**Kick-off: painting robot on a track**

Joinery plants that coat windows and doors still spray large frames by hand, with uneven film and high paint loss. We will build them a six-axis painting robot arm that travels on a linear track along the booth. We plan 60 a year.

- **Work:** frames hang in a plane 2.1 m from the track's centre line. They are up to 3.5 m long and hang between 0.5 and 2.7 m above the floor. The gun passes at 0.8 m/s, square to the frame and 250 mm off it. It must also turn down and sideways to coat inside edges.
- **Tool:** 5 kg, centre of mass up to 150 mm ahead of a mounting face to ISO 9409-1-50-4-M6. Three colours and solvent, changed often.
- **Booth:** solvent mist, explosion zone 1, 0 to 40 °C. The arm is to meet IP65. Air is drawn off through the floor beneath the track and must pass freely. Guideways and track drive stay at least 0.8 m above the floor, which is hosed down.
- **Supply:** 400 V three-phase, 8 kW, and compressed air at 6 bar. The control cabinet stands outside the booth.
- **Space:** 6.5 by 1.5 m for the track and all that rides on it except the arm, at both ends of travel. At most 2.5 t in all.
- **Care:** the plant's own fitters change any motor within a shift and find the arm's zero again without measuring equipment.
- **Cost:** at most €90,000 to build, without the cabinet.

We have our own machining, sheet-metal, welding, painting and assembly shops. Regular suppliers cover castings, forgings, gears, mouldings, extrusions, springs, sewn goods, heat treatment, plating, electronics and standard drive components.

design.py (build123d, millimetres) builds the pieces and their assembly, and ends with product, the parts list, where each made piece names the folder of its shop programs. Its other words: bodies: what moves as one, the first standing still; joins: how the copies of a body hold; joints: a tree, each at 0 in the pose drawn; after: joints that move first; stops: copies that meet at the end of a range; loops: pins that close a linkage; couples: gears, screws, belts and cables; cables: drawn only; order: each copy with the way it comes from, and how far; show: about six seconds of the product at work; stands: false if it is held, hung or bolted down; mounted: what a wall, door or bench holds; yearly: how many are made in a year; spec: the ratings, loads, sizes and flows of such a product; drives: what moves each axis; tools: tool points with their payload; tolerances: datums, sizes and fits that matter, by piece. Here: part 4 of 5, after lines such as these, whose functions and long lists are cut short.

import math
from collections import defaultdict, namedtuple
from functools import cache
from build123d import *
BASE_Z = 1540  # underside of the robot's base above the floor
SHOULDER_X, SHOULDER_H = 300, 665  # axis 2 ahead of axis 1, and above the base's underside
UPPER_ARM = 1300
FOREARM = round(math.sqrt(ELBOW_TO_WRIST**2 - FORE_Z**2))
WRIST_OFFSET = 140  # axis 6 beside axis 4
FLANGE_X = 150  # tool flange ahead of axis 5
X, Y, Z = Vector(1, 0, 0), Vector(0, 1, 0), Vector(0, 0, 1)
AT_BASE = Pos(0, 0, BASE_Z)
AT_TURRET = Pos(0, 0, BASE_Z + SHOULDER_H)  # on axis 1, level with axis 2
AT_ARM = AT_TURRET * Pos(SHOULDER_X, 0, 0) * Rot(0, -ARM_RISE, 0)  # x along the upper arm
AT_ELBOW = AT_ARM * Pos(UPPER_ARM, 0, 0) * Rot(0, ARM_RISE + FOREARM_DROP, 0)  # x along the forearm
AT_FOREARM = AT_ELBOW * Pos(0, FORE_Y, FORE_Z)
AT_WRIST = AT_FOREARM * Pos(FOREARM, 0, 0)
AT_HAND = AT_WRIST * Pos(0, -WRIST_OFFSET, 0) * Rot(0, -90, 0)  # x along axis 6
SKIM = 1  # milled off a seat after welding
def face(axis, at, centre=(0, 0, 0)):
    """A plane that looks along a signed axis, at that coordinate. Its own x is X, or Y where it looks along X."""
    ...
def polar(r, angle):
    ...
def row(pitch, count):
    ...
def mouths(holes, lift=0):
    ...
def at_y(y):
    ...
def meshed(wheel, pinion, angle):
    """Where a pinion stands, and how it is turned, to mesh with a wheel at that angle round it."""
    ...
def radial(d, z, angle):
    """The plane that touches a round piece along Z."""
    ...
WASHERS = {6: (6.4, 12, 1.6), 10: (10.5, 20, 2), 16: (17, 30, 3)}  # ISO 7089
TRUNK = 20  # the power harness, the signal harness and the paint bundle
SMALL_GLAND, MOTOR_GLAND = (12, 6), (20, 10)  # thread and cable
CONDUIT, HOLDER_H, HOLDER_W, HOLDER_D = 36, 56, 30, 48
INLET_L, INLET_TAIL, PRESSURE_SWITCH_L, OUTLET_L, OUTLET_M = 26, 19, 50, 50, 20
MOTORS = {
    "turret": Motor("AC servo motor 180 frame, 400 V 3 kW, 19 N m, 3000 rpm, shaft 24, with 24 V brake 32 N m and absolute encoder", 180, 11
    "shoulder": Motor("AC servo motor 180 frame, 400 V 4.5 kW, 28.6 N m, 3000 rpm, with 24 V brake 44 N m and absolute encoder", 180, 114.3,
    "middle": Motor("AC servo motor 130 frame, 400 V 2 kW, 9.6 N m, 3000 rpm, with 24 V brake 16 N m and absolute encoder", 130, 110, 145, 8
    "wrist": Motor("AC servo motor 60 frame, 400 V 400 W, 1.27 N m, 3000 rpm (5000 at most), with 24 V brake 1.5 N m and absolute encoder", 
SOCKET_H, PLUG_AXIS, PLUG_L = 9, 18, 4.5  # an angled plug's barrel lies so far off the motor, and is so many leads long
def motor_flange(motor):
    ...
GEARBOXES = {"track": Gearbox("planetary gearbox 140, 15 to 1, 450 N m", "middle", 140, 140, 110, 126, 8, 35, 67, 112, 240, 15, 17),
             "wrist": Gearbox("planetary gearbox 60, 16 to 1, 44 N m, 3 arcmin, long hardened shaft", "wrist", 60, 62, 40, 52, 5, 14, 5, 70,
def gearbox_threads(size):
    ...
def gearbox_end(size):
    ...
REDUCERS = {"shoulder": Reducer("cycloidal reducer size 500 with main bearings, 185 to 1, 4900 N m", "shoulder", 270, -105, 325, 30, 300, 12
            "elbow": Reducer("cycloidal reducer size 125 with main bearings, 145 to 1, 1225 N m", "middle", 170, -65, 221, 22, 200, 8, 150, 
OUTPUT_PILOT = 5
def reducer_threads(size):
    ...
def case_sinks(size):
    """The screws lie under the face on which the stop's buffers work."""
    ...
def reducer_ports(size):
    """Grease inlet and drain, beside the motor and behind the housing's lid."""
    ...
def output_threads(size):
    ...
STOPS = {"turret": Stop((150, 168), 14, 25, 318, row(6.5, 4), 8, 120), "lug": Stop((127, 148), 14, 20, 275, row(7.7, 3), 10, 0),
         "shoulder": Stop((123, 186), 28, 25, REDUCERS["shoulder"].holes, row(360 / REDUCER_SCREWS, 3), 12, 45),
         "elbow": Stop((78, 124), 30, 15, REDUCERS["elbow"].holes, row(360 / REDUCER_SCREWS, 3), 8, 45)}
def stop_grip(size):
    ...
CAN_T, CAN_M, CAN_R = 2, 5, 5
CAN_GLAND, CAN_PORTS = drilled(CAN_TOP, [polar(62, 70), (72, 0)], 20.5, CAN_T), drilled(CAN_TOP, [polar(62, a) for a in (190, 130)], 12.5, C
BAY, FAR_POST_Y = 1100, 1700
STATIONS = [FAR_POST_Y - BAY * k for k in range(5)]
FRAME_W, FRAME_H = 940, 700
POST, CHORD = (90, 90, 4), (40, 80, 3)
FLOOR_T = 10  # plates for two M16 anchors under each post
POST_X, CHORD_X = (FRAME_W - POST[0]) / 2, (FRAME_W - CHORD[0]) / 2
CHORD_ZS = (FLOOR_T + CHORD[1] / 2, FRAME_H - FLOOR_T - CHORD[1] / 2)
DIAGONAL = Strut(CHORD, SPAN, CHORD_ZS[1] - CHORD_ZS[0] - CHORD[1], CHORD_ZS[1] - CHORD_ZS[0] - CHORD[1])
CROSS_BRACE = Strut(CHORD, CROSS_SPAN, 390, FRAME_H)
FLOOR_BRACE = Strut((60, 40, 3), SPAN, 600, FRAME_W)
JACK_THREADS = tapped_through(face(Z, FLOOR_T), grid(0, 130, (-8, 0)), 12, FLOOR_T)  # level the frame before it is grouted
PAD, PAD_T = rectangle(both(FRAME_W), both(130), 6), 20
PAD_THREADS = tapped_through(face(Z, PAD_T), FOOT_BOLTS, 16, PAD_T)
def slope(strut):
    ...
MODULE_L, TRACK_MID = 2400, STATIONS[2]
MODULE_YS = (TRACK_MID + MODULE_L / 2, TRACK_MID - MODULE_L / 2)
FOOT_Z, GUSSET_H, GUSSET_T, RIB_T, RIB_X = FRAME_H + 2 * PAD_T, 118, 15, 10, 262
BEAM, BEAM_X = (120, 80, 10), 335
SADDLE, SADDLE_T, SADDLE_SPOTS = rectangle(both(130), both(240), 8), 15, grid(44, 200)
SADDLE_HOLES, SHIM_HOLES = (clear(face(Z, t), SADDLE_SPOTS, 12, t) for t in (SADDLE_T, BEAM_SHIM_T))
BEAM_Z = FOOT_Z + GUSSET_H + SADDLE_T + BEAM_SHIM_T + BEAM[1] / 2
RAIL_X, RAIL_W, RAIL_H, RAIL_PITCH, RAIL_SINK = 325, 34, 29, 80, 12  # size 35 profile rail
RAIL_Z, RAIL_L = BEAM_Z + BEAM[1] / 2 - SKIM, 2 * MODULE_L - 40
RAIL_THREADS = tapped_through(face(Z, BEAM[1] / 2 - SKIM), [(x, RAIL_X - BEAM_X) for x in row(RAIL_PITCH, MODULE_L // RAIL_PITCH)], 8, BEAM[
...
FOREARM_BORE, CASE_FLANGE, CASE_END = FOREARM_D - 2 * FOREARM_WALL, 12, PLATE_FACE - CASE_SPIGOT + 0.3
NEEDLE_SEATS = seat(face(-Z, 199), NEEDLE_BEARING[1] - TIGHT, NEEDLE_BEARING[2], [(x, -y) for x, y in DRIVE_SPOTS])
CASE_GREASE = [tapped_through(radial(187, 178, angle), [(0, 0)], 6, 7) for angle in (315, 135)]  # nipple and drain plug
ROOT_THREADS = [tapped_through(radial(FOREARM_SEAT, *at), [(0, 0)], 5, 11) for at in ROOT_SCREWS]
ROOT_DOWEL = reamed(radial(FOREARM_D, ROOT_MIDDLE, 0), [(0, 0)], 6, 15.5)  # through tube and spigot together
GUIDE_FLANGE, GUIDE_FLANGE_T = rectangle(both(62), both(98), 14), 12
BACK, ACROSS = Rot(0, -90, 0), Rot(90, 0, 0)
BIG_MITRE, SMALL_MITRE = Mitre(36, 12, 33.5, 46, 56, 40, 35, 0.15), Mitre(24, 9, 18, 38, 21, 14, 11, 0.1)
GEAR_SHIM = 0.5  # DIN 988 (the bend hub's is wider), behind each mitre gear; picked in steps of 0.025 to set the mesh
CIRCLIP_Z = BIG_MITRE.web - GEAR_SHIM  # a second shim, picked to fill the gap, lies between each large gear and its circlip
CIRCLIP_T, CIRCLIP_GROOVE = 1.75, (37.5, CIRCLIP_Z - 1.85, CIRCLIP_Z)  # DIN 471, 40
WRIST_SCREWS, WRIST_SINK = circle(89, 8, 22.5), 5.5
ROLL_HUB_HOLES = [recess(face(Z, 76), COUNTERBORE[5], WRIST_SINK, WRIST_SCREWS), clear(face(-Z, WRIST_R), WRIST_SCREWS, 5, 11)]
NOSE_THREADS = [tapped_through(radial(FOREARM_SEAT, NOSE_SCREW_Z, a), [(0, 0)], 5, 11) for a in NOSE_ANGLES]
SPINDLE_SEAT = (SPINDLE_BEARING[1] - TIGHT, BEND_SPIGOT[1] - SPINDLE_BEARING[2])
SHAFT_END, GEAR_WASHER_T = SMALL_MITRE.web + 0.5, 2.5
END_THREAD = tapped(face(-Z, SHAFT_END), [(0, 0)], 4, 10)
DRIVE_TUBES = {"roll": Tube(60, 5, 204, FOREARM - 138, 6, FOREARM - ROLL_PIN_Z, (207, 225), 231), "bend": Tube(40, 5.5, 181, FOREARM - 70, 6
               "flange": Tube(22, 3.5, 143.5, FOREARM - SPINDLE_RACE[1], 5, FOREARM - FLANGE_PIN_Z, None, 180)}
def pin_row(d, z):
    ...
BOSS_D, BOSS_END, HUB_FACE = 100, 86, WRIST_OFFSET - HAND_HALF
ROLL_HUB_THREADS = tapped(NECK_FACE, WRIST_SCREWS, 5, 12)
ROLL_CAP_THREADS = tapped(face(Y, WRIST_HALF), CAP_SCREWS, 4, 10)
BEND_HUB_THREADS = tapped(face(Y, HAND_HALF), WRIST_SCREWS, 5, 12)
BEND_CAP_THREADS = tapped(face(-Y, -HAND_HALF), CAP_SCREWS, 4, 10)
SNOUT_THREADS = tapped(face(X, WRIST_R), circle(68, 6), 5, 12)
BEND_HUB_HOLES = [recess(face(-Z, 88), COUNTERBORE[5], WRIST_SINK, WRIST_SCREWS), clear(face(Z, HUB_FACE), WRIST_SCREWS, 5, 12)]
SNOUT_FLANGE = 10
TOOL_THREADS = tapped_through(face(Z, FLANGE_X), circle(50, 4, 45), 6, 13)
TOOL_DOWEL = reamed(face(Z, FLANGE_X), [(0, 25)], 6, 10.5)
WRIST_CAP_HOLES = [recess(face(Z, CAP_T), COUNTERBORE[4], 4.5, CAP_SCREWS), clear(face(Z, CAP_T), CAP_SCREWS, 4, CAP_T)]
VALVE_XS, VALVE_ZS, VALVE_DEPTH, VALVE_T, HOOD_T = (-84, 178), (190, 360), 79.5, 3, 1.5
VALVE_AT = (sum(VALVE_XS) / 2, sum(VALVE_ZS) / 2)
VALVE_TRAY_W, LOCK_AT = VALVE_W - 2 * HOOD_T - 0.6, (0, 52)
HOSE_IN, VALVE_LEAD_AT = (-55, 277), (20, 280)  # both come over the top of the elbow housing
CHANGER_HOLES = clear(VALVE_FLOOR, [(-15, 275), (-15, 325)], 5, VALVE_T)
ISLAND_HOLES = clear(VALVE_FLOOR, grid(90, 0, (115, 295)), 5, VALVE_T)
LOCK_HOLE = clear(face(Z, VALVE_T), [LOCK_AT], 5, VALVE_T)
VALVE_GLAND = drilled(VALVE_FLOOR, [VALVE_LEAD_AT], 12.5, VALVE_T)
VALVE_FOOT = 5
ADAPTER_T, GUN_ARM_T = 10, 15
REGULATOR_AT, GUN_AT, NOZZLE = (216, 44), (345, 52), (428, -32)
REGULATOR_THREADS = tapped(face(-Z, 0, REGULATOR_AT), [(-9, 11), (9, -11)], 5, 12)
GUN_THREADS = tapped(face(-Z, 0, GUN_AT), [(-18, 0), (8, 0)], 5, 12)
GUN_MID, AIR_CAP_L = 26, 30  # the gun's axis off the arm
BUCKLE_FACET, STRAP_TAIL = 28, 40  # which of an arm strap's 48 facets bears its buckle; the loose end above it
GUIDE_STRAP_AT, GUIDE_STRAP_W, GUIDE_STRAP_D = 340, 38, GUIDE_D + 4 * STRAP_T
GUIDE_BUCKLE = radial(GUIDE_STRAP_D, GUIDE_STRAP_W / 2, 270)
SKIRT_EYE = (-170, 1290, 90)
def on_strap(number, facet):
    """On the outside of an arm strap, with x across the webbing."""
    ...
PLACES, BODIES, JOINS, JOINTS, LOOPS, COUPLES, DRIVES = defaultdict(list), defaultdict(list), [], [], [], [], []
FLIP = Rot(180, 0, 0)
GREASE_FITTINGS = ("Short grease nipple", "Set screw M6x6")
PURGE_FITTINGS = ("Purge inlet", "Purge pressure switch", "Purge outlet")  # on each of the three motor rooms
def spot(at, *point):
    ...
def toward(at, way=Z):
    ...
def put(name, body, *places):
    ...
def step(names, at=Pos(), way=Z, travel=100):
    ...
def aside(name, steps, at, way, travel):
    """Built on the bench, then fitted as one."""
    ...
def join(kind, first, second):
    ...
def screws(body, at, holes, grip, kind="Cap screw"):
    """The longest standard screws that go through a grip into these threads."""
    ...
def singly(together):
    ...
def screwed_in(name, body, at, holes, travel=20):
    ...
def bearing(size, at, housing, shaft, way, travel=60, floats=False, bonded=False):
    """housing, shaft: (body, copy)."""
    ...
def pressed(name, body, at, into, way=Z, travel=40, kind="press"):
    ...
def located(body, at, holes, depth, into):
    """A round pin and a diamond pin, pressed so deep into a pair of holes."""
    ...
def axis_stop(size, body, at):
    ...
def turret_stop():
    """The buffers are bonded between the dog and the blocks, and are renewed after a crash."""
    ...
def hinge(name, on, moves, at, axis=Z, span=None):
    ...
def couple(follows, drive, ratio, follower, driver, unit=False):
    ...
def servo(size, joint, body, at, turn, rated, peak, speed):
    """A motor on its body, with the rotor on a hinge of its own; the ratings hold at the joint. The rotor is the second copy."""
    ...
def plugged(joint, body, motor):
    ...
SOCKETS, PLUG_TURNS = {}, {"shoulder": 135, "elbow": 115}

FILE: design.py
def lattice_frame():
    steps, posts, lows, pads = [], [], [], []
    for k, y in enumerate(STATIONS):
        plates = put("Floor plate", "frame", Pos(POST_X, y, 0), Pos(-POST_X, y, 0) * Rot(0, 0, 180))
        pair = put("Post", "frame", *[Pos(x, y, (FLOOR_T + FRAME_H) / 2) * Rot(0, 90, 0) for x in (POST_X, -POST_X)])
        cross = put("Cross member", "frame", Pos(0, y, FLOOR_T + POST[1] / 2), Pos(0, y, FRAME_H - POST[1] / 2))
        cross += put("Cross brace", "frame", Pos(0, y, FRAME_H / 2) * Rot(0, 0, 180) * Rot(0, -slope(CROSS_BRACE), 0)) if k % 2 else []
        pad = put("Pad", "frame", Pos(0, y, FRAME_H))
        JOINS.extend([a, b, "weld"] for a, b in zip(plates, pair))
        join("weld", cross + pad, pair)
        steps += [step(plates), step(pair), step(cross, way=Y, travel=170), step(pad)]
        posts.append(pair)
        lows.append(cross[0])
        pads.append(PLACES["Pad"][-1])
    for k, y in enumerate(STATIONS[1:]):
        middle, lean = y + BAY / 2, (-1) ** k
        brace = put("Floor brace", "frame", Pos(0, middle, FLOOR_T + POST[1] / 2) * Rot(0, 0, 90 - lean * slope(FLOOR_BRACE)) * Rot(90 * lean, 0, 0))
        join("weld", brace, lows[k:k + 2])
        steps.append(step(brace))
        for j, side in enumerate((1, -1)):
            chords = put("Chord", "frame", *[Pos(side * CHORD_X, middle, z) * Rot(0, 0, 90) for z in CHORD_ZS])
            diagonal = put("Diagonal", "frame", Pos(side * CHORD_X, middle, sum(CHORD_ZS) / 2) * Rot(0, 0, -90 * lean) * Rot(0, -slope(DIAGONAL), 0))
            join("weld", chords + diagonal, [posts[k][j], posts[k + 1][j]])
            join("weld", diagonal, chords)
            steps += [step(chords, way=X * side), step(diagonal, way=X * side)]
    brackets = put("Tray bracket", "frame", *[Pos(BRACKET_X, y, FRAME_H - CHORD[1] / 2) for y in STATIONS[2:]])
    JOINS.extend([a, pair[1], "weld"] for a, pair in zip(brackets, posts[2:]))
    nuts = [pressed("Rivet nut", "frame", at * mouths(BRACKET_HOLE)[0], [name], kind="crimp") for name, at in zip(brackets, PLACES["Tray bracket"])]
    jacks = put("Set screw M12x20", "frame", *[at * mouth for at in PLACES["Floor plate"] for mouth in mouths(JACK_THREADS, 20 - FLOOR_T)])
    return steps + [step(brackets, way=-X), *nuts, step(jacks, travel=25)]


END_PLACES = [Pos(0, TRACK_MID, BEAM_Z) * Rot(0, 0, turn) * Pos(0, -MODULE_L, 0) * ACROSS for turn in (0, 180)]
SWITCH_PLACES = [at * Rot(-90, 0, 0) * Pos(0, SWITCH_IN, CARRIAGE_Z - SWITCH_GAP - BEAM_Z) for at in END_PLACES]
RACK_Z = RISER_Z - (TRACK_GEAR.z0 + TRACK_GEAR.z1 + RACK_SIDE) / 2


def track():
    steps = []
    for k, y in enumerate(STATIONS):
        foot = put("Foot plate", "frame", Pos(0, y, FOOT_Z - PAD_T))
        gusset = put("Gusset", "frame", Pos(0, y + GUSSET_T / 2, FOOT_Z) * ACROSS)
        ribs = put("Foot rib", "frame", *[Pos(x, y, FOOT_Z) * Rot(0, 0, turn) * Pos(GUSSET_T / 2, RIB_T / 2, 0) * ACROSS for x in (RIB_X, -RIB_X) for turn in (90, -90)])
        saddles = put("Saddle", "frame", *[Pos(x, y, FOOT_Z + GUSSET_H) for x in (BEAM_X, -BEAM_X)])
        join("weld", gusset + ribs, foot)
        join("weld", ribs + saddles, gusset)
        steps += aside(f"foot {k + 1}", [step(foot), step(gusset), step(ribs, travel=150), step(saddles)], Pos(), Z, 100)
    steps += [screws("frame", PLACES["Pad"], PAD_THREADS, PAD_T), step(put("Beam shim", "frame", *[at * Pos(0, 0, SADDLE_T) for at in PLACES["Saddle"]]))]
    sides = {side: [Pos(side * BEAM_X, y, BEAM_Z) * Rot(0, 0, -90 * side) for y in MODULE_YS] for side in (1, -1)}
    for side, places in sides.items():
        for at, end in zip(places, END_PLACES[::-1]):
            beam = put("Track beam", "frame", at)
            welded = [step(beam), pressed("End block", "frame", Pos(side * BEAM_X, 0, 0) * end * Pos(0, 0, -END_T), beam, kind="weld")]
            if side > 0:
                welded.append(pressed("Rack ledge", "frame", Pos(LEDGE_X, at.position.Y, RACK_Z - LEDGE_T + SKIM), beam, -X, kind="weld"))
            steps += aside(beam[0].lower(), welded, Pos(), Z, 100)
    ends = put("End plate", "frame", *END_PLACES)
    steps += [step(put("Cap screw M12x30", "frame", *[at * mouth * FLIP for at in PLACES["Saddle"] for mouth in mouths(SADDLE_HOLES, -SADDLE_T)]), way=-Z, travel=35)]
    for k, (end, at, switch) in enumerate(zip(ends, END_PLACES, SWITCH_PLACES)):
        bracket = pressed("Switch bracket", "frame", switch * Pos(0, -SWITCH_IN, -SWITCH_UP - SWITCH_BRACKET_T), [end], Y, kind="weld")
        steps += [*aside(end.lower(), [step([end]), bracket], at, Z, 120), screws("frame", PLACES["End block"][1 - k::2], END_THREADS, END_T)]
    for side, places in sides.items():
        rail = put("Profile rail", "frame", Pos(side * RAIL_X, TRACK_MID, RAIL_Z) * Rot(0, 0, 90))
        blocks = put("Rail block", "carriage", *[Pos(side * RAIL_X, y, RAIL_Z) * Rot(0, 0, 90) for y in (BLOCK_Y, -BLOCK_Y)])
        far, near = (screws("frame", place, RAIL_THREADS, RAIL_H - RAIL_SINK) for place in places)
        steps += [step(rail + blocks), near, far | {"aside": {name: [0, MODULE_YS[1], 0] for name in blocks}}]
    steps += [step(put("Rack", "frame", Pos(RACK_X, TRACK_MID, RACK_Z))), screws("frame", PLACES["Rack ledge"], LEDGE_THREADS, RACK_SIDE - RACK_SINK)]
    for at in [ledge * Pos(0, y, 0) for ledge in PLACES["Rack ledge"] for y in row(MODULE_L / 2, 2)]:
        steps += [step(put("Rack guard", "frame", at)), screwed_in("Button screw M6x16", "frame", at, GUARD_HOLES)]
    for at, switch in zip(END_PLACES, SWITCH_PLACES):
        steps += [step(put("Track buffer", "frame", *[at * mouth * FLIP for mouth in mouths(BUFFER_THREADS, -END_T)]), at, -Z, 20),
                  step(put("Overtravel switch", "frame", switch)), step(put("Switch nut", "frame", switch * Pos(0, 0, -SWITCH_UP)), travel=40),
                  step(put("Switch nut", "frame", switch * Pos(0, 0, -SWITCH_UP - SWITCH_BRACKET_T) * FLIP), way=-Z, travel=40),
                  screwed_in("Earth lug", "frame", at, EARTH_THREAD), screws("frame", at, EARTH_THREAD, LUG_T)]
    tray = Pos(CHAIN_X, TRAY_Y, TRAY_Z)
    JOINTS.append({"name": "track", "type": "slide", "on": "frame", "moves": "carriage", "at": [RAIL_X, 0, RAIL_Z + RAIL_H / 2], "axis": [0, 1, 0], "range": STROKE})
    return steps + [step(put("Chain tray", "frame", tray)), screwed_in("Button screw M6x20", "frame", tray, TRAY_HOLES, 25)]


AT_DECK = Pos(0, 0, DECK_TOP - DECK_T)


def carriage():
    bed = put("Carriage plate", "carriage", Pos(0, 0, CARRIAGE_Z))
    foot, tube = put("Riser foot", "carriage", Pos(0, 0, RISER_Z)), put("Riser tube", "carriage", Pos(0, 0, RISER_Z + RISER_FOOT_T))
    deck = put("Deck", "carriage", AT_DECK)
    flange = put("Riser flange", "carriage", Pos(0, 0, BASE_Z - RISER_T))
    arm = put("Chain arm", "carriage", face(X, CHAIN_X + CHAIN_W / 2).location)
    join("weld", foot + deck + flange, tube)
    join("weld", arm, deck)
    box, at = GEARBOXES["track"], Pos(*PINION_AT, RISER_Z) * FLIP
    case, output, sun = put("Track gearbox case", "carriage", at), put("Track gearbox output", "track pinion", at), put("Track gearbox sun", "track rotor", at)
    pinion = put("Track pinion", "track pinion", at)
    washer = put("Pinion washer", "track pinion", at * Pos(0, 0, TRACK_GEAR.z1))
    motor_at = at * Pos(0, 0, -box.length) * FLIP
    motor = servo("middle", "track", "carriage", motor_at, 180, 2600, 6500, 1000)
    join("press", sun, motor[1:2])  # here and on the other motors the input gear is a keyed push fit
    hinge("track pinion", "carriage", "track pinion", at, -Z)
    couple("track pinion", "track", -360 / (math.pi * TRACK_GEAR.module * TRACK_GEAR.count), pinion, ["Rack-1"])
    couple("track rotor", "track pinion", box.ratio, sun, output, True)
    fixing, motor_fixing, can_fixing = gearbox_threads("track")
    can_at = motor_at * Rot(0, 0, 180)
    fitted = [step(put("Track motor can", "carriage", can_at))]  # it slides down the plugged lead before the gland is tightened
    for name, mouth in zip((*PURGE_FITTINGS, "Motor gland"), mouths(CAN_PORTS) + mouths(CAN_GLAND)):
        nut = "Fitting nut" if name in PURGE_FITTINGS[:2] else "Gland nut"
        fitted += [step(put(name, "carriage", can_at * mouth), travel=20), step(put(nut, "carriage", can_at * mouth * Pos(0, 0, -CAN_T) * FLIP), way=-Z, travel=240)]
    drive = [step(case + output + sun), step(pinion, at, Z, 50), step(washer, at, Z, 10), screws("track pinion", at, gearbox_end("track")[0], TRACK_GEAR.z1 - box.reach + PINION_WASHER_T),
             step(motor), screws("carriage", at, motor_fixing, motor_flange(MOTORS["middle"])),
             plugged("track", "carriage", motor), *aside("track can", fitted, Pos(), Z, 230), screws("carriage", at, can_fixing, CAN_T)]
    riser = [step(foot), step(tube), step(deck, travel=420), step(flange), step(arm), *located("carriage", PLACES["Riser flange"][0], RISER_DOWELS, 11, flange)]
    steps = [step(bed), *located("carriage", PLACES["Carriage plate"][0], RISER_HOLES[1], 11, bed), *aside("riser", riser, Pos(), Z, 40),
             screws("carriage", PLACES["Riser foot"], RISER_FOOT_THREADS, CARRIAGE_T),
             {"group": "track drive", "steps": drive[:2] + drive[4:]}, {"put": ["@track drive"], "path": [[0, 0, TRACK_GEAR.z1 + 2], [0, -350, 0]]},
             screws("carriage", at, fixing, CARRIAGE_T), *drive[2:4],
             *[step(put(name, "carriage", Pos(*place, DECK_TOP))) for name, (place, _) in DECK_BOXES.items()], screws("carriage", AT_DECK, DECK_THREADS, BOX_FOOT),
             *[screwed_in("Motor gland", "carriage", Pos(*TERMINAL_AT, DECK_TOP), thread) for thread in TERMINAL_GLANDS]]
    steps = [{"group": "carriage", "steps": steps}, {"put": ["@carriage"], "path": [[0, 0, 2], [-20, 0, 0], [0, 0, 250]]},
             screws("carriage", PLACES["Rail block"], BLOCK_THREADS, CARRIAGE_T - SKIM) | {"travel": 600}]
    for holes in STRIKER_THREADS:
        strikers = screwed_in("Buffer striker", "carriage", PLACES["Carriage plate"][0], holes)
        bolts = screws("carriage", PLACES["Carriage plate"], holes, STRIKER_T - STRIKER_HOLES[0].depth)
        steps += [{"put": pair["put"], "path": [list(holes.plane.z_dir * 200), [0, 0, 600]]} for pair in (strikers, bolts)]
    for side, beams in ((1, PLACES["Track beam"][:2]), (-1, PLACES["Track beam"][2:])):
        sheets = put("Track cover", "frame", *[b * Pos(x, 0, 0) * Rot(0, 0, 90) for b in beams for x in row(MODULE_L / 2, 2)])
        steps += [{"put": sheets, "path": [[0, 0, 15], [260 * side, 0, 0]]},  # their lips pass over the strikers
                  step(put("Side strip", "frame", *[b * Pos(0, BEAM[0] / 2 + COVER_T, 0) for b in beams]), way=X * side),
                  screws("frame", beams, STRIP_THREADS, COVER_T + STRIP_T, "Button screw")]
    return steps


def energy_chain():
    """Bolted to the tray where the ramp's foot stands at mid-stroke, it rolls at half the carriage's speed. Its links bend one way only, but for the one at that foot."""
    runs = put("Chain lower run", "frame", LOWER_RUN[0]) + put("Chain upper run", "carriage", UPPER_RUN[-1])
    bolts, nuts = ([CHAIN_PLACES[0] * mouth for mouth in mouths(ANCHOR_HOLES, lift)] for lift in (0, -ANCHOR_FLOOR - TRAY_T))
    return [*[{"put": [name], "in_place": "opened"} for name in runs], step(put("Cap screw M6x16", "frame", *bolts), travel=20),
            step(put("Lock nut M6", "frame", *[at * FLIP for at in nuts]), way=-Z, travel=20),
            screws("carriage", CHAIN_PLACES[-1], CHAIN_THREADS, CHAIN_ARM_T)]

def base_and_turret():
    unit, table = AT_BASE * Pos(0, 0, CARRIER_Z), AT_TURRET * Pos(0, 0, TABLE_Z)
    carrier, case = put("Turret reducer carrier", "carriage", unit), put("Turret reducer case", "turret", unit)
    gear = put("Turret reducer centre gear", "centre gear", unit * Rot(0, 0, 180 / CENTRE_GEAR.count))
    disc_plate, motor_at = put("Turret plate", "turret", table), table * TABLE_MOTOR.location
    hinge("turret", "carriage", "turret", unit * Pos(0, 0, CARRIER_H - 30), Z, (-TURRET_RANGE, TURRET_RANGE))
    hinge("centre gear", "turret", "centre gear", unit * Pos(0, 0, CARRIER_H / 2))
    motor, pinion = servo("turret", "turret", "turret", motor_at, 0, 2500, 6300, 100), put("Turret pinion", "turret rotor", motor_at)
    couple("centre gear", "turret", CYCLOID_RATIO, gear, carrier, True)
    couple("turret rotor", "centre gear", -CENTRE_GEAR.count / TURRET_GEAR.count, pinion, gear)
    grub = put("Set screw M6x8", "turret rotor", motor_at * mouths(TURRET_GRUB)[0])
    tube = pressed("Cable tube", "turret", table * Pos(0, 0, TABLE_PILOT + TUBE_SEAT - TUBE_L), disc_plate, -Z)
    turret = [step(carrier + case + gear), step(put("Turret lug", "turret", unit * LUG_THREADS.plane.location), way=-Z), screws("turret", unit, LUG_THREADS, stop_grip("lug")),
              *aside("turret plate", [step(disc_plate), tube], Pos(), Z, TUBE_L + 10), screws("turret", unit, CASE_THREADS, TABLE_T - TABLE_PILOT - TABLE_SINK),
              *located("turret", table, TABLE_HOLES[-1], 11, disc_plate), screwed_in("Set screw M8x10", "turret", table, GREASE_OUTLET),
              *aside("turret motor", [step(motor), step(pinion, way=-Z), step(grub, way=-X, travel=12)], Pos(), Z, 80),
              screws("turret", table, TABLE_THREADS, motor_flange(MOTORS["turret"])), step(put("Turret", "turret", AT_TURRET), travel=260),
              screws("turret", AT_TURRET, TURRET_THREADS, TABLE_T - TABLE_SINK), screwed_in("Grease nipple", "turret", table, NIPPLE_THREAD), plugged("turret", "turret", motor)]
    base, neck, port = put("Base", "carriage", AT_BASE), put("Base neck", "carriage", AT_BASE), AT_BASE * PORT_FACE.location
    sockets = [put(kind + " socket", "carriage", port * mouth) for kind, mouth in zip(("Signal", "Power"), mouths(PORT_SOCKETS))]
    foot = [step(base), *located("carriage", AT_BASE, BASE_DOWELS[1], 11, base), step(neck), screws("carriage", AT_BASE, BASE_THREADS, NECK_FLANGE - BASE_SPOT),
            pressed("Tube seal", "carriage", AT_BASE * Pos(0, 0, CARRIER_Z - TUBE_SEAL[2]), neck, Z, 180), *turret_stop(),
            pressed("Turret seal", "carriage", AT_BASE * Pos(0, 0, NECK_TOP) * FLIP, neck, -Z),
            *aside("turret", turret, Pos(), Z, 180), screws("carriage", unit, CARRIER_THREADS, CARRIER_Z - NECK_UNDER)]
    bolts = screws("carriage", PLACES["Riser flange"], RISER_THREADS, BASE_FLANGE - BASE_SPOT)
    return [*aside("base and turret", foot, Pos(), Z, 40), *[{"put": [name], "path": [[0, 0, bolts["travel"] + 10], [2 * x, 2 * y, 0]]} for name, (x, y) in zip(bolts["put"], BASE_BOLTS)],
            step(put("Connector plate", "carriage", port), port), screws("carriage", AT_BASE, PORT_THREADS, PORT_T),
            *[screwed_in(name, "carriage", port, holes) for name, holes in PORT_PURGE.items()], step(sockets[0] + sockets[1], port),
            screwed_in("Cap screw M4x10", "carriage", port * Pos(0, 0, SOCKET_FLANGE), SOCKET_THREADS),
            *[pressed(kind + " plug", "carriage", port * mouth, socket) for kind, mouth, socket in zip(("Signal", "Power"), mouths(PORT_SOCKETS), sockets)]]


def geared_joint(size, body, link, unit, fixing, turn, *ratings):
    """The reducer of axis 2 or 3 in its housing, with seal, stop and motor."""
    reducer, at = REDUCERS[size], link * unit
    out_at = AT_ARM * Pos(HUBS[size].x, unit.position.Y, 0) * Rot(-90, 0, 0)
    label = size.capitalize()
    case, output, gear = put(label + " reducer case", body, at), put(label + " reducer output", "upper arm", out_at), put(label + " reducer input", size + " rotor", at)
    motor = servo(reducer.motor, size, body, at * Pos(0, 0, reducer.back) * FLIP, turn, *ratings)
    join("press", gear, motor[1:2])
    couple(size + " rotor", size, reducer.ratio, gear, output, True)
    free, under_stop = (fixing._replace(spots=[p for p in fixing.spots if (-p[0] > polar(reducer.holes / 2, STOPS[size].half)[0]) == behind]) for behind in (False, True))
    return [step(case + output + gear, at, Z, 160), screws(body, link, free, reducer.flange - case_sinks(size).depth),
            *[screwed_in(name, body, at, port) for name, port in zip(GREASE_FITTINGS, reducer_ports(size))], pressed(label + " seal", body, at * Pos(0, 0, reducer.flange) * FLIP, case, -Z, 60),
            *axis_stop(size, body, at * Pos(0, 0, reducer.flange) * Rot(0, 0, 180)), screws(body, link, under_stop, reducer.flange + stop_grip(size)),
            step(motor, at, -Z, 260), screws(body, at, reducer_threads(size), motor_flange(MOTORS[reducer.motor])),
            *([plugged(size, body, motor)] if size == "elbow" else [])]  # the shoulder's plug lies before the terminal plate


def close_hub(size):
    hub, label = HUBS[size], size.capitalize()
    at = AT_ARM * face(Y, hub.y1, (hub.x, 0, 0)).location
    cap = [step(put(label + " cap", "upper arm", at)), step(put(label + " cap O-ring", "upper arm", at * Pos(0, 0, sum(GROOVE_ZS) / 2)), at, -Z, 15)]
    output, fixing, floor = PLACES[label + " reducer output"][0], output_threads(size), HUB_FLOOR - OUTPUT_PILOT
    washers = put(f"Washer M{fixing.thread}", "upper arm", *[output * mouth for mouth in mouths(fixing, floor)])
    return [step(washers, at), screws("upper arm", output, fixing, floor + WASHERS[fixing.thread][2]), *aside(size + " cap", cap, at, Z, 30),
            screws("upper arm", AT_ARM, hub_holes(size)[0], CAP_T, "Button screw"), screwed_in("Cable gland", "upper arm", at, hub_cap_holes(size)[0]),
            screwed_in("Conduit holder", "upper arm", at, hub_cap_holes(size)[2])]


def terminal_plate(size, body, link, posts):
    """The plate with its strip and board, on its posts."""
    feet = [link * mouth * FLIP for mouth in mouths(posts, -posts.depth)]
    at = link * at_y(posts.plane.origin.Y - posts.depth - TERMINAL_POST[1]).location
    fixing, standoffs, strip = terminal_holes(size)
    board = at * board_place(size) * Pos(0, 0, STANDOFF[1])
    fitted = [step(put(size.capitalize() + " terminal plate", body, at)), screwed_in("Board standoff", body, at, standoffs), step(put("Junction board", body, board), board, Z, 20),
              step(put("Button screw M3x6", body, *[board * Pos(u, v, BOARD_T) for u, v in BOARD_HOLES]), board, Z, 10),
              step(put("Harness terminal block", body, at * strip.plane.location), at), screwed_in("Button screw M3x6", body, at * Pos(0, 0, BLOCK_FOOT), strip)]
    return [step(put("Terminal post", body, *feet), at, Z, 260), *aside(size + " terminals", fitted, at, Z, 220), screwed_in("Cap screw M6x10", body, at, fixing)]


def close_lid(label, can, body, link, y, fixing, holes):
    """A lid with its motor can."""
    at = link * at_y(y - GASKET_GAP).location
    lid = [step(put(label + " lid", body, at)), step(put(can, body, at * holes[2].plane.location), at), screws(body, at, holes[2], CAN_T)]
    return [step(put(label + " gasket", body, at * Pos(0, 0, -(GASKET_T + GASKET_GAP) / 2)), at, Z, 150),
            step(put(f"Washer M{LID_M}", body, *[at * Pos(u, v, -GASKET_GAP) for u, v in holes[0].spots]), at, Z, 10),
            *aside(body + " lid", lid, at, Z, 190), screws(body, link, fixing, GASKET_GAP + LID_T)]


def far_wall(body, at, glands, ports, holder):
    """The harness's glands, the purge fittings and the holder of the conduit."""
    return [screwed_in(name, body, at, holes) for name, holes in (("Cable gland", glands), *ports.items(), ("Conduit holder", holder))]


def upper_arm_and_elbow():
    hinge("shoulder", "turret", "upper arm", AT_ARM, Y, SHOULDER_RANGE)
    hinge("elbow", "upper arm", "forearm", AT_ELBOW * Pos(0, ELBOW_SEAT / 2, 0), Y, ELBOW_RANGE)
    arm = [step(put("Upper arm", "upper arm", AT_ARM)), screwed_in("Conduit holder", "upper arm", AT_ARM, ARM_PORT)]
    housing = put("Elbow housing", "forearm", AT_ELBOW)
    elbow = [step(housing), *located("forearm", AT_ELBOW, ELBOW_DOWELS, 14, housing),
             *geared_joint("elbow", "forearm", AT_ELBOW, AT_ELBOW_UNIT, ELBOW_THREADS, -90, 1100, 2900, 120),
             *far_wall("forearm", AT_ELBOW, ELBOW_GLANDS, ELBOW_PURGE, ELBOW_HOLDER)]
    return [*geared_joint("shoulder", "turret", AT_TURRET, AT_SHOULDER_UNIT, SHOULDER_THREADS, 90, 4200, 10500, 95),
            *far_wall("turret", AT_TURRET, TURRET_GLANDS, TURRET_PURGE, TURRET_HOLDER), *aside("upper arm", arm, AT_ARM, Y, 60), *close_hub("shoulder"),
            *aside("elbow", elbow, AT_ARM, -Y, 60), *close_hub("elbow")]


def small_mitre(body, at, shaft):
    """On anaerobic retaining compound."""
    return [step(put("Small gear shim", body, at * Pos(0, 0, SMALL_MITRE.back - GEAR_SHIM)), at, -Z, 110), pressed("Small mitre gear", body, at, shaft, -Z, 110, "glue"),
            step(put("Gear washer", body, at * Pos(0, 0, SMALL_MITRE.web - GEAR_WASHER_T)), at, -Z, 90), screws(body, at, END_THREAD, SHAFT_END - SMALL_MITRE.web + GEAR_WASHER_T)]


def large_mitre(body, at, shaft, shim="Large gear shim"):
    """On anaerobic retaining compound."""
    return [step(put(shim, body, at * Pos(0, 0, BIG_MITRE.back - GEAR_SHIM)), at, -Z, 110), pressed("Large mitre gear", body, at, shaft, -Z, 110, "glue"),
            step(put("Large gear shim", body, at * Pos(0, 0, CIRCLIP_Z)), at, -Z, 100), pressed("Circlip", body, at * Pos(0, 0, CIRCLIP_Z - CIRCLIP_T), shaft, -Z, 100, "snap")]


def wrist_cap(body, link, fixing):
    at = link * fixing.plane.location
    cap = [step(put("Wrist cap", body, at)), step(put("Wrist cap O-ring", body, at * Pos(0, 0, sum(GROOVE_ZS) / 2)), at, -Z, 15)]
    return [*aside(body + " cap", cap, at, Z, 20), screws(body, link, fixing, CAP_T - WRIST_CAP_HOLES[0].depth)]


def wrist_and_forearm():
    back, across, along, hand = AT_WRIST * BACK, AT_WRIST * ACROSS, AT_FOREARM * ALONG, AT_HAND * ALONG
    far_end = across * Pos(0, 0, WRIST_OFFSET) * FLIP
    # The wrist has no stops, and these are the bare arm's ranges. With the outside hose on, the controller keeps roll and flange within 180 of the pose
    # and the bend between -30 and 210: that takes up 700 of the hose's 800 mm of slack.
    hinge("roll", "forearm", "wrist", back * Pos(0, 0, 94), -Z, (-360, 360))
    hinge("bend", "wrist", "hand", across * Pos(0, 0, 70), -Z, (-270, 450))
    hinge("flange", "hand", "tool", hand * Pos(0, 0, 123), Z, (-360, 360))
    hinge("bend shaft", "wrist", "bend shaft", back * Pos(0, 0, 65), -Z)
    hinge("cross shaft", "hand", "cross shaft", across * Pos(0, 0, 42), -Z)
    hinge("flange shaft", "bend shaft", "flange shaft", back * Pos(0, 0, 42), -Z)

    snout, flange = ("hand", put("Wrist snout", "hand", hand)), ("tool", put("Tool flange", "tool", hand))
    tool = [step(snout[1]), bearing("6003", hand * Pos(0, 0, 118), snout, flange, Z), pressed("Flange seal", "hand", hand * Pos(0, 0, 136) * FLIP, snout[1], -Z),
            step(flange[1], hand, Z, 130), bearing("6203", hand * Pos(0, 0, SMALL_MITRE.back), snout, flange, -Z), *small_mitre("tool", hand, flange[1])]
    hub, cross = ("hand", put("Bend hub", "hand", across)), ("cross shaft", put("Cross shaft", "cross shaft", across))
    bend = [step(hub[1]), step(cross[1], across, Z, 120), *[bearing(size, at * Pos(0, 0, SMALL_MITRE.back), hub, cross, -Z) for size, at in (("NKIB 5902", across), ("NA 4902", far_end))],
            step(put("Bend housing", "hand", AT_HAND), across, Z, 50), screws("hand", AT_HAND, BEND_HUB_THREADS, BEND_HUB_HOLES[1].depth - WRIST_SINK),
            *small_mitre("cross shaft", far_end, cross[1]), *aside("tool spindle", tool, hand, Z, 70), *singly(screws("hand", AT_HAND, SNOUT_THREADS, SNOUT_FLANGE)),
            *wrist_cap("hand", AT_HAND, BEND_CAP_THREADS)]

    inner, middle, outer = ("flange shaft", put("Flange spindle", "flange shaft", back)), ("bend shaft", put("Bend spindle", "bend shaft", back)), ("wrist", put("Roll hub", "wrist", back))
    tubes = {size: put(size.capitalize() + " tube", body, along) for size, body in (("flange", inner[0]), ("bend", middle[0]), ("roll", outer[0]))}

    def pinned(size, spindle):
        tube = DRIVE_TUBES[size]
        name, depth = {"roll": ("Spring pin 6x10", 9), "bend": ("Dowel 6x10", 10.2), "flange": ("Coiled pin 5x22", tube.d)}[size]  # the roll hub keeps the dowels in
        planes = [radial(tube.d, tube.pin_z, a) for a in range(0, 360, 90)] if tube.key else [hole.plane for hole in pin_row(tube.d, tube.pin_z)]
        pins = [pressed(name, spindle[0], along * plane.offset(-depth).location, spindle[1] + tubes[size], Z, 25) for plane in planes]
        return [step(tubes[size], along, -Z, FOREARM if size == "roll" else 60), *pins]

    def keyed(size, body):
        tube = DRIVE_TUBES[size]
        return pressed("Key 6x6x18", body, along * Pos((tube.d - BEND_GEAR.bore) / 2, 0, tube.key[0]), tubes[size], X, 10)

    flange_shaft = [step(inner[1]), *pinned("flange", inner)]
    flange_gear = [bearing("NKIB 5902", back * Pos(0, 0, SMALL_MITRE.back), middle, inner, -Z), *small_mitre(inner[0], back, inner[1])]
    housing = ("wrist", put("Roll housing", "wrist", AT_WRIST))
    steps = [step(housing[1]), bearing("61910", across * Pos(0, 0, 64), housing, hub, Z), pressed("Wrist seal", "wrist", across * Pos(0, 0, BOSS_END - 1) * FLIP, housing[1], -Z),
             *aside("hand", bend, across, Z, 90), bearing("61910", across * Pos(0, 0, BIG_MITRE.back), housing, hub, -Z, 120),
             *large_mitre("hand", across, hub[1], "Bend hub shim"), *small_mitre("cross shaft", across, cross[1])]
    bend_shaft = [step(middle[1]), pressed("Spindle needle bearing", middle[0], back * Pos(0, 0, SPINDLE_SEAT[1]), middle[1]),
                  *large_mitre(middle[0], back, middle[1]), bearing("61906", back * Pos(0, 0, 61), outer, middle, Z), *pinned("bend", middle)]
    couple("cross shaft", "flange", -1, ["Small mitre gear-2"], ["Small mitre gear-1"])
    couple("flange shaft", "cross shaft", -1, ["Small mitre gear-3"], ["Small mitre gear-4"])
    couple("bend shaft", "bend", -1, ["Large mitre gear-2"], ["Large mitre gear-1"])
    shafts = [step(outer[1]), *aside("bend shaft", bend_shaft, along, Z, FOREARM), *aside("flange shaft", flange_shaft, along, -Z, FOREARM), *flange_gear]
    nose = ("forearm", put("Forearm nose", "forearm", back))
    bearings = [step(nose[1]), bearing("61910", back * Pos(0, 0, 88), nose, outer, -Z), pressed("Wrist seal", "forearm", back * Pos(0, 0, 79), nose[1], -Z),
                bearing("61910", back * Pos(0, 0, 126), nose, outer, Z, 90)]
    case, tube = ("forearm", put("Gear case", "forearm", along)), put("Forearm tube", "forearm", along)
    wheels = {size: (body, put(size.capitalize() + " wheel", body, along)) for size, body in (("roll", outer[0]), ("bend", "bend wheel"), ("flange", "flange wheel"))}
    for size, z in (("bend", sum(DRIVE_TUBES["bend"].key) / 2), ("flange", WHEEL_PIN_Z)):
        hinge(size + " wheel", "forearm", size + " wheel", along * Pos(0, 0, BEND_GEAR.z1 - 6))
        LOOPS.append({"between": [size + " wheel", size + " shaft"], "at": spot(along, DRIVE_TUBES[size].d / 2, 0, z), "axis": toward(along)})
    root = [step(case[1]), step(tube, along), pressed("Dowel 6x16", "forearm", along * mouths(ROOT_DOWEL, -ROOT_DOWEL.depth)[0], case[1]),
            *[screws("forearm", along, thread, FOREARM_WALL, "Button screw") for thread in ROOT_THREADS],
            *[pressed("Needle bearing", "forearm", along * mouth, case[1]) for mouth in mouths(NEEDLE_SEATS, -NEEDLE_SEATS.depth)],
            *[screwed_in(name, "forearm", along, port) for name, port in zip(GREASE_FITTINGS, CASE_GREASE)]]
    roll_wheel = [step(wheels["roll"][1]), bearing("61816", along * Pos(0, 0, 218), case, wheels["roll"], Z, bonded=True)]
    bend_wheel = [step(wheels["bend"][1]), bearing("61812", along * Pos(0, 0, ROLL_GEAR.z0), wheels["roll"], wheels["bend"], Z, bonded=True),
                  bearing("61906", along * Pos(0, 0, BEND_GEAR.z0), wheels["bend"], wheels["flange"], -Z, floats=True)]
    steps += [*aside("shafts", shafts, back, Z, 70), screws("wrist", AT_WRIST, ROLL_HUB_THREADS, ROLL_HUB_HOLES[1].depth - WRIST_SINK), *wrist_cap("wrist", AT_WRIST, ROLL_CAP_THREADS),
              *aside("nose", bearings, back, Z, FOREARM), keyed("bend", middle[0]), *pinned("roll", outer), keyed("roll", outer[0]), *aside("forearm tube", root, back, Z, FOREARM),
              *[screws("forearm", back, thread, FOREARM_WALL, "Button screw") for thread in NOSE_THREADS],
              *aside("roll wheel", roll_wheel, along, -Z, 100), *aside("bend wheel", bend_wheel, along, -Z, 100), step(wheels["flange"][1], along, -Z),
              pressed("Spring pin 5x32", inner[0], along * mouths(WHEEL_PIN, -33.5)[0], tubes["flange"])]

    seat_at = along * Pos(0, 0, ELBOW_FRONT)
    pack, box = [step(put("Motor plate", "forearm", seat_at))], GEARBOXES["wrist"]
    pack.append(pressed("Dowel 6x16", "forearm", seat_at * mouths(CASE_DOWEL, -9)[0], ["Motor plate-1"]))
    for size, wheel, turn, ratings in (("roll", ROLL_GEAR, 90, (50, 130, 375)), ("bend", BEND_GEAR, 180, (48, 120, 375)), ("flange", FLANGE_GEAR, 0, (22, 55, 450))):
        turning, at = seat_at * meshed(wheel, WRIST_GEAR, DRIVE_ANGLES[size]), seat_at * Pos(*polar(WRIST_CENTRES, DRIVE_ANGLES[size]), 0)
        spin = (at.inverse() * turning).orientation.Z
        unit = put("Wrist gearbox case", "forearm", at) + put("Wrist gearbox output", size + " pinion", turning) + put("Wrist gearbox sun", size + " rotor", turning)
        gear_at = turning * (Pos(0, 0, wheel.z1 - ELBOW_FRONT) * FLIP if size == "roll" else Pos(0, 0, wheel.z0 - ELBOW_FRONT))
        pinion = put("Wrist pinion", size + " pinion", gear_at)
        hinge(size + " pinion", "forearm", size + " pinion", at)
        motor = servo("wrist", size, "forearm", turning * Pos(0, 0, -box.length) * FLIP, turn + spin, *ratings)
        DRIVES[-1] |= {"bend": {"with": "roll"}, "flange": {"with": "bend"}}.get(size, {})  # the flange's motor turns with the roll too
        join("press", unit[2:], motor[1:2])
        couple(size + " pinion", size if size == "roll" else size + " wheel", -wheel.count / WRIST_GEAR.count, pinion, wheels[size][1])
        couple(size + " rotor", size + " pinion", -box.ratio, unit[2:], unit[1:2], True)
        pack += [step(unit, at, -Z), screws("forearm", at, gearbox_threads("wrist")[0], MOTOR_PLATE_T - GEARBOX_SINK), step(motor, at, -Z),
                 screws("forearm", at, gearbox_threads("wrist")[1], motor_flange(MOTORS["wrist"])), plugged(size, "forearm", motor),
                 step(put(size.capitalize() + " pinion spacer", size + " pinion", turning), at), step(pinion, at),
                 step(put("Set screw M4x6", size + " pinion", gear_at * mouths(WRIST_GRUB)[0]), gear_at, -X, 10)]
    guide, collar = put("Hose guide", "forearm", seat_at * GUIDE_THREADS.plane.location), put("Guide flange", "forearm", seat_at * GUIDE_THREADS.plane.location)
    join("weld", guide, collar)
    return [*aside("wrist motors", pack, along, Z, 220), screws("forearm", AT_ELBOW, PLATE_THREADS, MOTOR_PLATE_T), *aside("forearm", steps, along, Z, 70),
            *singly(screws("forearm", seat_at, GEAR_CASE_THREADS, CASE_FLANGE)), *aside("hose guide", [step(collar), step(guide, along)], along, Z, 40),
            screws("forearm", seat_at, GUIDE_THREADS, GUIDE_FLANGE_T)]


AT_VALVES = AT_ELBOW * at_y(ELBOW_YS[0] - GASKET_GAP - LID_T).location * Pos(*VALVE_AT, 0)
AT_GUN = AT_HAND * at_y(-GUN_ARM_T / 2).location


def valve_box():
    bolts = [AT_VALVES * mouth for holes in (CHANGER_HOLES, ISLAND_HOLES) for mouth in mouths(holes, VALVE_FOOT)]
    nuts = [AT_VALVES * mouth * FLIP for holes in (CHANGER_HOLES, ISLAND_HOLES, LOCK_HOLE) for mouth in mouths(holes, -VALVE_T)]
    return [step(put("Valve tray", "forearm", AT_VALVES)), step(put("Colour changer", "forearm", AT_VALVES) + put("Valve island", "forearm", AT_VALVES), AT_VALVES),
            step(put("Cap screw M5x16", "forearm", *bolts), AT_VALVES), screwed_in("Hood standoff", "forearm", AT_VALVES, LOCK_HOLE),
            step(put("Lock nut M5", "forearm", *nuts), AT_VALVES, -Z, 20), screwed_in("Small gland", "forearm", AT_VALVES, VALVE_GLAND),
            step(put("Fitting nut", "forearm", AT_VALVES * mouths(VALVE_GLAND, -VALVE_T)[0] * FLIP), AT_VALVES, -Z, 20)]


def lids_and_paint_gear():
    lid_only, shared = (ELBOW_LID_THREADS._replace(spots=spots) for spots in (ELBOW_LID_THREADS.spots[len(VALVE_SCREWS):], VALVE_SCREWS))
    hand = AT_HAND * ALONG
    adapter, arm = put("Gun adapter", "tool", hand * Pos(0, 0, FLANGE_X)), put("Gun arm", "tool", AT_GUN * Pos(0, 0, -GUN_ARM_T))
    join("weld", adapter, arm)
    gun = put("Spray gun", "tool", AT_GUN) + put("Air cap", "tool", AT_GUN * face(X, NOZZLE[0] - AIR_CAP_L, (0, NOZZLE[1], GUN_MID)).location)
    return [*terminal_plate("turret", "turret", AT_TURRET, TURRET_POSTS), plugged("shoulder", "turret", ["Shoulder motor stator-1"]),
            *close_lid("Turret", "Shoulder motor can", "turret", AT_TURRET, TURRET_YS[0], TURRET_LID_THREADS, TURRET_LID_HOLES),
            *terminal_plate("elbow", "forearm", AT_ELBOW, ELBOW_POSTS), *close_lid("Elbow", "Elbow motor can", "forearm", AT_ELBOW, ELBOW_YS[0], lid_only, ELBOW_LID_HOLES),
            *aside("valve box", valve_box(), AT_VALVES, Z, 100), screws("forearm", AT_ELBOW, shared, GASKET_GAP + LID_T + VALVE_T),
            step(put("Air valve bank", "forearm", AT_VALVES), AT_VALVES), screws("forearm", PLACES["Elbow lid"], AIR_BANK_THREADS, VALVE_T + VALVE_FOOT),
            step(put("Valve hood", "forearm", AT_VALVES * Rot(0, 0, 90)), AT_VALVES), step(put("Hood washer", "forearm", AT_VALVES * Pos(*LOCK_AT, VALVE_DEPTH)), AT_VALVES),
            step(put("Cap screw M5x10", "forearm", AT_VALVES * Pos(*LOCK_AT, VALVE_DEPTH + 1.5)), AT_VALVES),
            pressed("Dowel 6x16", "tool", hand * mouths(TOOL_DOWEL, -10)[0], ["Tool flange-1"]),
            *aside("gun bracket", [step(adapter), step(arm, hand)], hand, Z, 30), screws("tool", hand, TOOL_THREADS, ADAPTER_T),
            step(put("Paint regulator", "tool", AT_GUN), AT_GUN), step(gun, AT_GUN), *[screws("tool", AT_GUN, fixing, GUN_ARM_T) for fixing in (REGULATOR_THREADS, GUN_THREADS)]]

def covers():
    """Each cover is laid round its link; straps or an elastic cuff hold it."""
    steps = []
    for label, body, at, held, straps, cuff in (("Skirt", "carriage", Pos(), "Base neck-1", [], face(Z, 1861)),
                                                ("Turret cover", "turret", AT_TURRET, "Shoulder motor can-1", [], face(Y, -375, (SHOULDER_X, 0, 0))),
                                                ("Arm cover", "upper arm", AT_ARM, "Upper arm-1", ["Lower arm strap", "Upper arm strap"], Plane((0, 82, 0))),
                                                ("Forearm cover", "forearm", AT_FOREARM, None, ["Elbow strap", "Wrist strap"], None),
                                                ("Elbow cover", "forearm", AT_ELBOW, "Elbow motor can-1", [], face(Y, -267)),
                                                ("Wrist cover", "hand", AT_HAND, "Wrist snout-1", [], face(X, 130))):
        near, far = put(label + " near panel", body, at), put(label + " far panel", body, at)
        bands = [put(name, body, at)[0] for name in straps]
        join("sew", near, far)
        join("tie", bands, near)
        if cuff:
            cord = put(label + " cord", body, at * cuff.location)
            join("tie", cord, [held])
            join("sew", cord, near)
            steps.append({"put": cord, "in_place": "tied"})
        steps += [{"put": [name], "in_place": "tied"} for name in near + far + bands]
    band = put("Guide strap", "forearm", AT_FOREARM * ALONG * Pos(-GUIDE_OFF, 0, GUIDE_STRAP_AT))
    join("tie", band, ["Hose guide-1"])
    seats = [AT_ARM * on_strap(k, BUCKLE_FACET).location for k in (0, 1)] + [PLACES["Guide strap"][0] * GUIDE_BUCKLE.location]
    buckles = [pressed("Strap buckle", body, at, [name], Z, 20, "tie") for body, at, name in zip(("upper arm", "upper arm", "forearm"), seats, ("Lower arm strap-1", "Upper arm strap-1", *band))]
    return steps + [{"put": band, "in_place": "tied"}, *buckles]


ORDER = [*lattice_frame(), *track(), *carriage(), *energy_chain(), *base_and_turret(), *upper_arm_and_elbow(), *wrist_and_forearm(), *lids_and_paint_gear(), *covers()]


def cable(d, finish, *stretches):
    """Each stretch: a body, its frame, then (point, direction) pairs."""
    return {"d": d, "finish": finish, "through": [[body, spot(at, *point), toward(at, Vector(way).normalized())] for body, at, *pairs in stretches for point, way in pairs]}


def round_bend(lane, level=0):
    """From the end of the chain's lower run to the start of its upper run."""
    return [("frame", Pos(lane, 0, 0) * LOWER_RUN[-1], ((CHAIN_PITCH, 0, level), X)), ("carriage", Pos(lane, 0, 0) * UPPER_RUN[0], ((0, 0, level), X))]


def in_chain(lane):
    """From the booth's floor up to the tray, and through the chain, so far off its middle."""
    x, y = CHAIN_X + lane, TRAY_MOUTH
    return [("frame", Pos(), ((x, y + 630, TRUNK / 2), -Y), ((x, y + 280, 400), Z), ((x, y + 10, CHAIN_LOW), -Y)), *round_bend(lane),
            *[("carriage", Pos(lane, 0, 0) * at, ((CHAIN_PITCH / 2, 0, 0), X)) for at in UPPER_RUN[UPPER_LINKS - 1:]],
            ("carriage", Pos(), ((x, CHAIN_END[0] + 60, CHAIN_END[1]), Y))]


def skirt_eye(off):
    return [((SKIRT_EYE[0] + off, y, SKIRT_EYE[1]), -Y) for y in (420, 340)]


def past_riser(lane):
    """Out of the chain, in through the skirt and behind the riser."""
    return [*in_chain(lane), ("carriage", Pos(), ((CHAIN_X + lane, 380, 1420), (0, 1, -0.2)), ((-430, 645 - lane, 1340), (1, 0, -0.2)), *skirt_eye(30 - lane),
                              ((-220 - lane, 0, SKIRT_EYE[1]), -Y))]


def trunk(lane):
    """From a socket in the base through axis 1, the turret and the upper arm to the elbow housing; lane is 1 for power and -1 for signals."""
    off, (x, z) = lane * GLAND_PAIR[1][0], POWER_AT if lane > 0 else SIGNAL_AT
    gland, socket = TURRET_GLANDS.plane.origin - X * off, lane * PORT_SOCKETS.spots[1][0]
    arch = [((-52, -52, 35), (-1, -0.2, 0.2)), ((-151, -70, -48), (-0.3, 0, -1))] if lane > 0 else [((-74, -28, 12), (-1, -0.5, 0)), ((-134, -53, -68), (0.1, 0.2, -1))]
    return [("carriage", AT_BASE, ((socket, PORT_Y, PORT_Z), Y), ((off / 2, -118, PORT_Z), Y), ((off / 2, 0, 210), Z)),
            ("turret", AT_TURRET, ((off / 2, 0, TURRET_Z), Z), ((off / 2, 0, BRANCH_Z), Z), *arch, ((gland.X, 15, gland.Z), Y), ((gland.X, 230, gland.Z), Y),
             ((80, 450 + off, gland.Z / 2), (1, 0, 0.3))),
            ("upper arm", AT_ARM, ((0, 270, -off), -Y), ((0, CAP_Y, -off), -Y), ((66, 136, -off), X), ((240, 146, 26 - off / 2), X), ((540, 144, 26 - off / 2), X), ((900, 125, 20 - off / 2), X),
             ((UPPER_ARM - 75, 125, -off), X), ((UPPER_ARM, CAP_Y, -off), Y), ((UPPER_ARM, 270, -off), Y)),
            ("forearm", AT_ELBOW, ((x / 2, 400 + off, z / 2), (x, 0, z)), ((x, 270, z), -Y), ((x, ELBOW_SEAT - ELBOW_WALL, z), -Y))]


def into(name, number, *heights):
    """Along the axis of a fitting on the carriage, at these heights over its seat."""
    return "carriage", PLACES[name][number - 1], *[((0, 0, z), -Z) for z in heights]


def motor_lead(joint, body, *stretches):
    size, at = SOCKETS[joint]
    return cable(MOTORS[size].lead, "orange rubber", (body, at, ((PLUG_L * MOTORS[size].lead, 0, PLUG_AXIS), X)), *stretches)


def on_strip(body, across, along, height, way):
    """A place on the terminal strip of the turret or the forearm."""
    return body, PLACES["Harness terminal block"][body == "forearm"], ((across, along, height), way)


def strip_side(body, along, slant=0):
    """Leads are plugged into the side that faces the open room."""
    side = 1 if body == "forearm" else -1
    return on_strip(body, side * TERMINAL_STRIP[0] / 2, along, 13, (-side, 0, slant))


def board_lead(body, pole, plug, rise):
    """An arch from the top of a strip to a plug on its junction board."""
    start, board = on_strip(body, *pole, TERMINAL_STRIP[2], Z), PLACES["Junction board"][body == "forearm"]
    first, last = (board.inverse() * start[1] * Pos(start[2][0])).position, Vector(*plug, 10)
    return cable(*((4, "red rubber") if plug == BOARD_INLET else (3, "black rubber")), start, (body, board, (tuple((first + last) / 2 + Z * rise), last - first), (tuple(last), -Z)))


def in_holder(number, *places, way=X):
    return [(body, PLACES["Conduit holder"][number - 1], *[((x, 0, HOLDER_H), way) for x in places]) for body in BODIES if f"Conduit holder-{number}" in BODIES[body]]


def fitting_end(ports, name):
    """The mouth of a housing's purge inlet, or the end of one of its switches."""
    return tuple(mouths(ports[name], FITTING_LENGTHS[name])[0].position), -Y


def inlet_tail(ports):
    return tuple(mouths(ports["Purge inlet"], -INLET_TAIL)[0].position), -Y


def purge_lead(lane, name, number, *pairs):
    """From the sensor junction box through the skirt to a switch on the track motor's can or on the base."""
    beside = Pos(-4 * lane, 0, 7 * lane)
    return cable(5, "blue rubber", ("carriage", AT_SAFE_BOX * beside, ((24, SAFE_BOX[1] / 2, 30), Y), ((221, 161, 89), (1, 0, 0.4))),
                 ("carriage", beside, *skirt_eye(41), ((60, 245, 1330), (1, -0.2, 0.1)), ((255, -60, 1420), (0, -1, 0.2))), ("carriage", Pos(), *pairs), into(name, number, FITTING_LENGTHS[name]))


FITTING_LENGTHS = dict(zip(PURGE_FITTINGS, (INLET_L, PRESSURE_SWITCH_L, OUTLET_L)))
ELBOW_LID_Y = ELBOW_YS[0] - GASKET_GAP
BRANCH_Z = -55  # where the leads of axes 1 and 2 leave the harnesses
VALVE_Y = ELBOW_LID_Y - LID_T - VALVE_T
GUN_Y = -GUN_ARM_T / 2 - 18
AT_COUPLING, AT_SAFE_BOX = Pos(*COUPLING_AT, DECK_TOP), Pos(*SAFE_BOX_AT, DECK_TOP)

# The cabinet stands outside the booth and is left out. Rails, all from the cabinet:
#   400 V servo channels: track 6 A (18 peak) in its own hybrid lead, by the terminal box; in the power harness, 24 cores with the earths,
#     axis 1 10 A (28), axis 2 15 A (40), axis 3 6 A (18), axes 4 to 6 1.4 A (4.5) each. They take 8 power poles in the turret and 16 in the elbow.
#   24 V, 6 A: seven brakes of 0.8 A. Each has its own pair of cores from its drive's safe brake output, which switches both poles, tests both switches
#     and reports a short or a break. The junction boards (axes 1 to 3 in the turret, 4 to 6 in the elbow) clamp each coil at 50 V, so that its current dies fast;
#     the track's drive clamps its own.
#   5 V: one feedback pair from each drive to its encoder. These and the brakes' pairs run in the signal harness;
#     they take 16 signal poles in the turret and 22 in the elbow, and go on in each motor's hybrid lead.
#   Intrinsically safe 8 V and 24 V, in blue leads that enter no motor room: overtravel switches, three pressure and three flow switches, valve island and air valves.
# Each drive guards its motor against overload.
# Earth: a core in each motor lead bonds its housing, the harness screens the upper arm, the conductive hose the gun, and two lugs the track.
# Paint, solvent and air stay outside the housings, in a white conduit along the far side of the arm.
# Three rooms are purged: the track motor's can, the turret with the base below it, and the elbow housing. Air at 6 bar enters each at 330 l/min, in the two large ones
# by a hose to the end farthest from the outlet. The outlet is a relief valve with a flow switch, and a pressure switch stands beside it.
# No rail but the intrinsically safe ones is live until all three outlets have passed 200 l/min for two minutes: over five times the 65 l of turret and base.
# Emergency stop, booth doors and overtravel brake the axes with their motors, close the brakes and only then take the torque off (stop category 1).
# Loss of purge does the same, and then opens the contactor of those rails.
ELECTRICS = [
    cable(TRUNK, "black rubber", *past_riser(58), ("carriage", Pos(), ((-215, -300, 1360), (0.6, -1, 0.3)), ((11, -457, 1556), (0.4, -0.1, 1))), into("Power plug", 1, BASE_PLUG_L)),
    cable(TRUNK, "dark grey rubber", *past_riser(32), ("carriage", Pos(), ((-195, -280, 1390), (0.6, -1, 0.4)), ((-40, -456, 1566), (0.3, 0, 1))), into("Signal plug", 1, BASE_PLUG_L)),
    cable(MOTOR_GLAND[1], "orange rubber", *past_riser(8), ("carriage", Pos(), ((-272, -268, 1232), (-0.3, -1, -0.2))), into("Motor gland", 2, 22, -10)),
    motor_lead("track", "carriage", ("carriage", PLACES["Motor gland"][0], ((0, 0, -10), Z), ((0, 0, 22), Z)), ("carriage", Pos(), ((0, -338, 1488), (-1, 0, -0.2))), into("Motor gland", 3, 100, -10)),
    cable(TRUNK, "black rubber", *trunk(1), on_strip("forearm", 0, -30, 0, Z)),
    cable(TRUNK, "dark grey rubber", *trunk(-1), on_strip("forearm", 0, 40, 0, Z)),
    cable(16, "black rubber", ("turret", AT_TURRET, ((GLAND_PAIR[1][0] / 2, 0, BRANCH_Z), Z), ((36, -47, 16), (0.6, -1, 0.4)), ((87, -129, 42), (0.7, -1, 0.2))), strip_side("turret", 38)),
    cable(12, "dark grey rubber", ("turret", AT_TURRET, ((GLAND_PAIR[0][0] / 2, 0, BRANCH_Z), Z), ((37, -19, 17), (1, -0.8, 0.3)), ((89, -149, -9), (1, -0.9, 0.1))), strip_side("turret", -16)),
    motor_lead("turret", "turret", ("turret", AT_TURRET, ((106, -149, 7), (0.7, -0.6, 1))), strip_side("turret", 14)),
    motor_lead("shoulder", "turret", ("turret", AT_TURRET, ((138, -35, 90), (-1, 0.1, -0.4)), ((80, -84, 68), (-0.15, -1, -0.1))), strip_side("turret", 57)),
    *[board_lead("turret", *lead) for lead in zip(((-10, -48), (10, -34), (10, -44), (10, -54)), (BOARD_INLET, *BOARD_OUTLETS), (26, 36, 27, 18))],
    motor_lead("elbow", "forearm", ("forearm", AT_ELBOW, ((-47, -98, 114), (0.1, -0.7, 1)), ((-57, -136, 135), (-0.5, -1, 0))), strip_side("forearm", -33, 0.5)),
    motor_lead("roll", "forearm", ("forearm", AT_ELBOW, ((-45, -151, 177), (-1, -0.3, -0.6))), strip_side("forearm", -9)),
    motor_lead("bend", "forearm", ("forearm", AT_ELBOW, ((-46, -93, 162), (-0.5, -1, -0.3))), strip_side("forearm", -21)),
    motor_lead("flange", "forearm", strip_side("forearm", -56)),
    *[board_lead("forearm", *lead) for lead in zip(((8, 56), (8, 42), (8, 28), (8, 14)), (BOARD_INLET, *BOARD_OUTLETS), (26, 18, 24, 28))],
    *[cable(6, "#9bb822 rubber", ("frame", at * mouths(EARTH_THREAD)[0], ((0, 20, 3.5), Y), *[((0, y, EARTH_OFF), Y) for y in (80, BEAM_Z - 70)], ((0, BEAM_Z - 3, -60), -Z))) for at in END_PLACES]]

SAFE_LEADS = [
    cable(8, "blue rubber", *in_chain(-12), ("carriage", AT_SAFE_BOX, ((-130, 110, 110), (1, 0.7, -1)), ((0, SAFE_BOX[1] / 2, 30), -Y))),
    cable(8, "blue rubber", ("carriage", AT_SAFE_BOX, ((SAFE_BOX[0] / 2, 0, 40), X)), ("carriage", AT_COUPLING, ((-COUPLING[0] / 2, 0, 40), X))),  # goes on in the conduit
    purge_lead(0, "Purge pressure switch", 1, ((215, -310, 1490), (-0.3, -1, 0))),
    purge_lead(1, "Purge outlet", 1, ((180, -320, 1510), (-0.6, -1, 0))),
    purge_lead(2, "Purge outlet", 2, ((170, -320, 1545), (-0.7, -1, 0.3)), ((45, -400, 1585), (-1, 0, 0.2))),
    purge_lead(3, "Purge pressure switch", 2, ((180, -300, 1560), (-0.6, -1, 0.8)), ((45, -400, 1670), (-1, 0, 0.2))),
    cable(5, "blue rubber", *in_holder(2, 0, way=-X), ("forearm", AT_ELBOW, ((49, 99, 199), (-0.1, 0.6, -1)), ((62, 106, 177), (1, -0.2, -0.6)), fitting_end(ELBOW_PURGE, "Purge pressure switch"))),
    cable(5, "blue rubber", *in_holder(2, 0, way=-X), ("forearm", AT_ELBOW, ((45, 100, 215), (-0.7, 1, -0.9)), ((37, 105, 195), (-0.1, -0.2, -1)), fitting_end(ELBOW_PURGE, "Purge outlet"))),
    cable(SMALL_GLAND[1], "blue rubber", *in_holder(2, 0, way=-X),
          ("forearm", AT_ELBOW, ((20, 30, 277), (0, -1, 0.2)), ((VALVE_LEAD_AT[0], -150, VALVE_LEAD_AT[1]), -Y), ((VALVE_LEAD_AT[0], VALVE_Y - 14, VALVE_LEAD_AT[1]), -Y), ((66, -269, 273), (1, 0.9, 0)), ((80, VALVE_Y - 41, 273), X))),
    cable(5, "blue rubber", ("forearm", AT_ELBOW, ((122, VALVE_Y - 38, 268), -Z), ((92, VALVE_Y - 38, AIR_BANK_AT[1] + 10), -X))),
    *[cable(5, "blue rubber", ("frame", at, ((0, 0, -SWITCH_L), -Z), ((0, 0, 70 - CARRIAGE_Z), -Z), ((0, -130, SWITCH_GAP + 2.5 - CARRIAGE_Z), -Y))) for at in SWITCH_PLACES]]
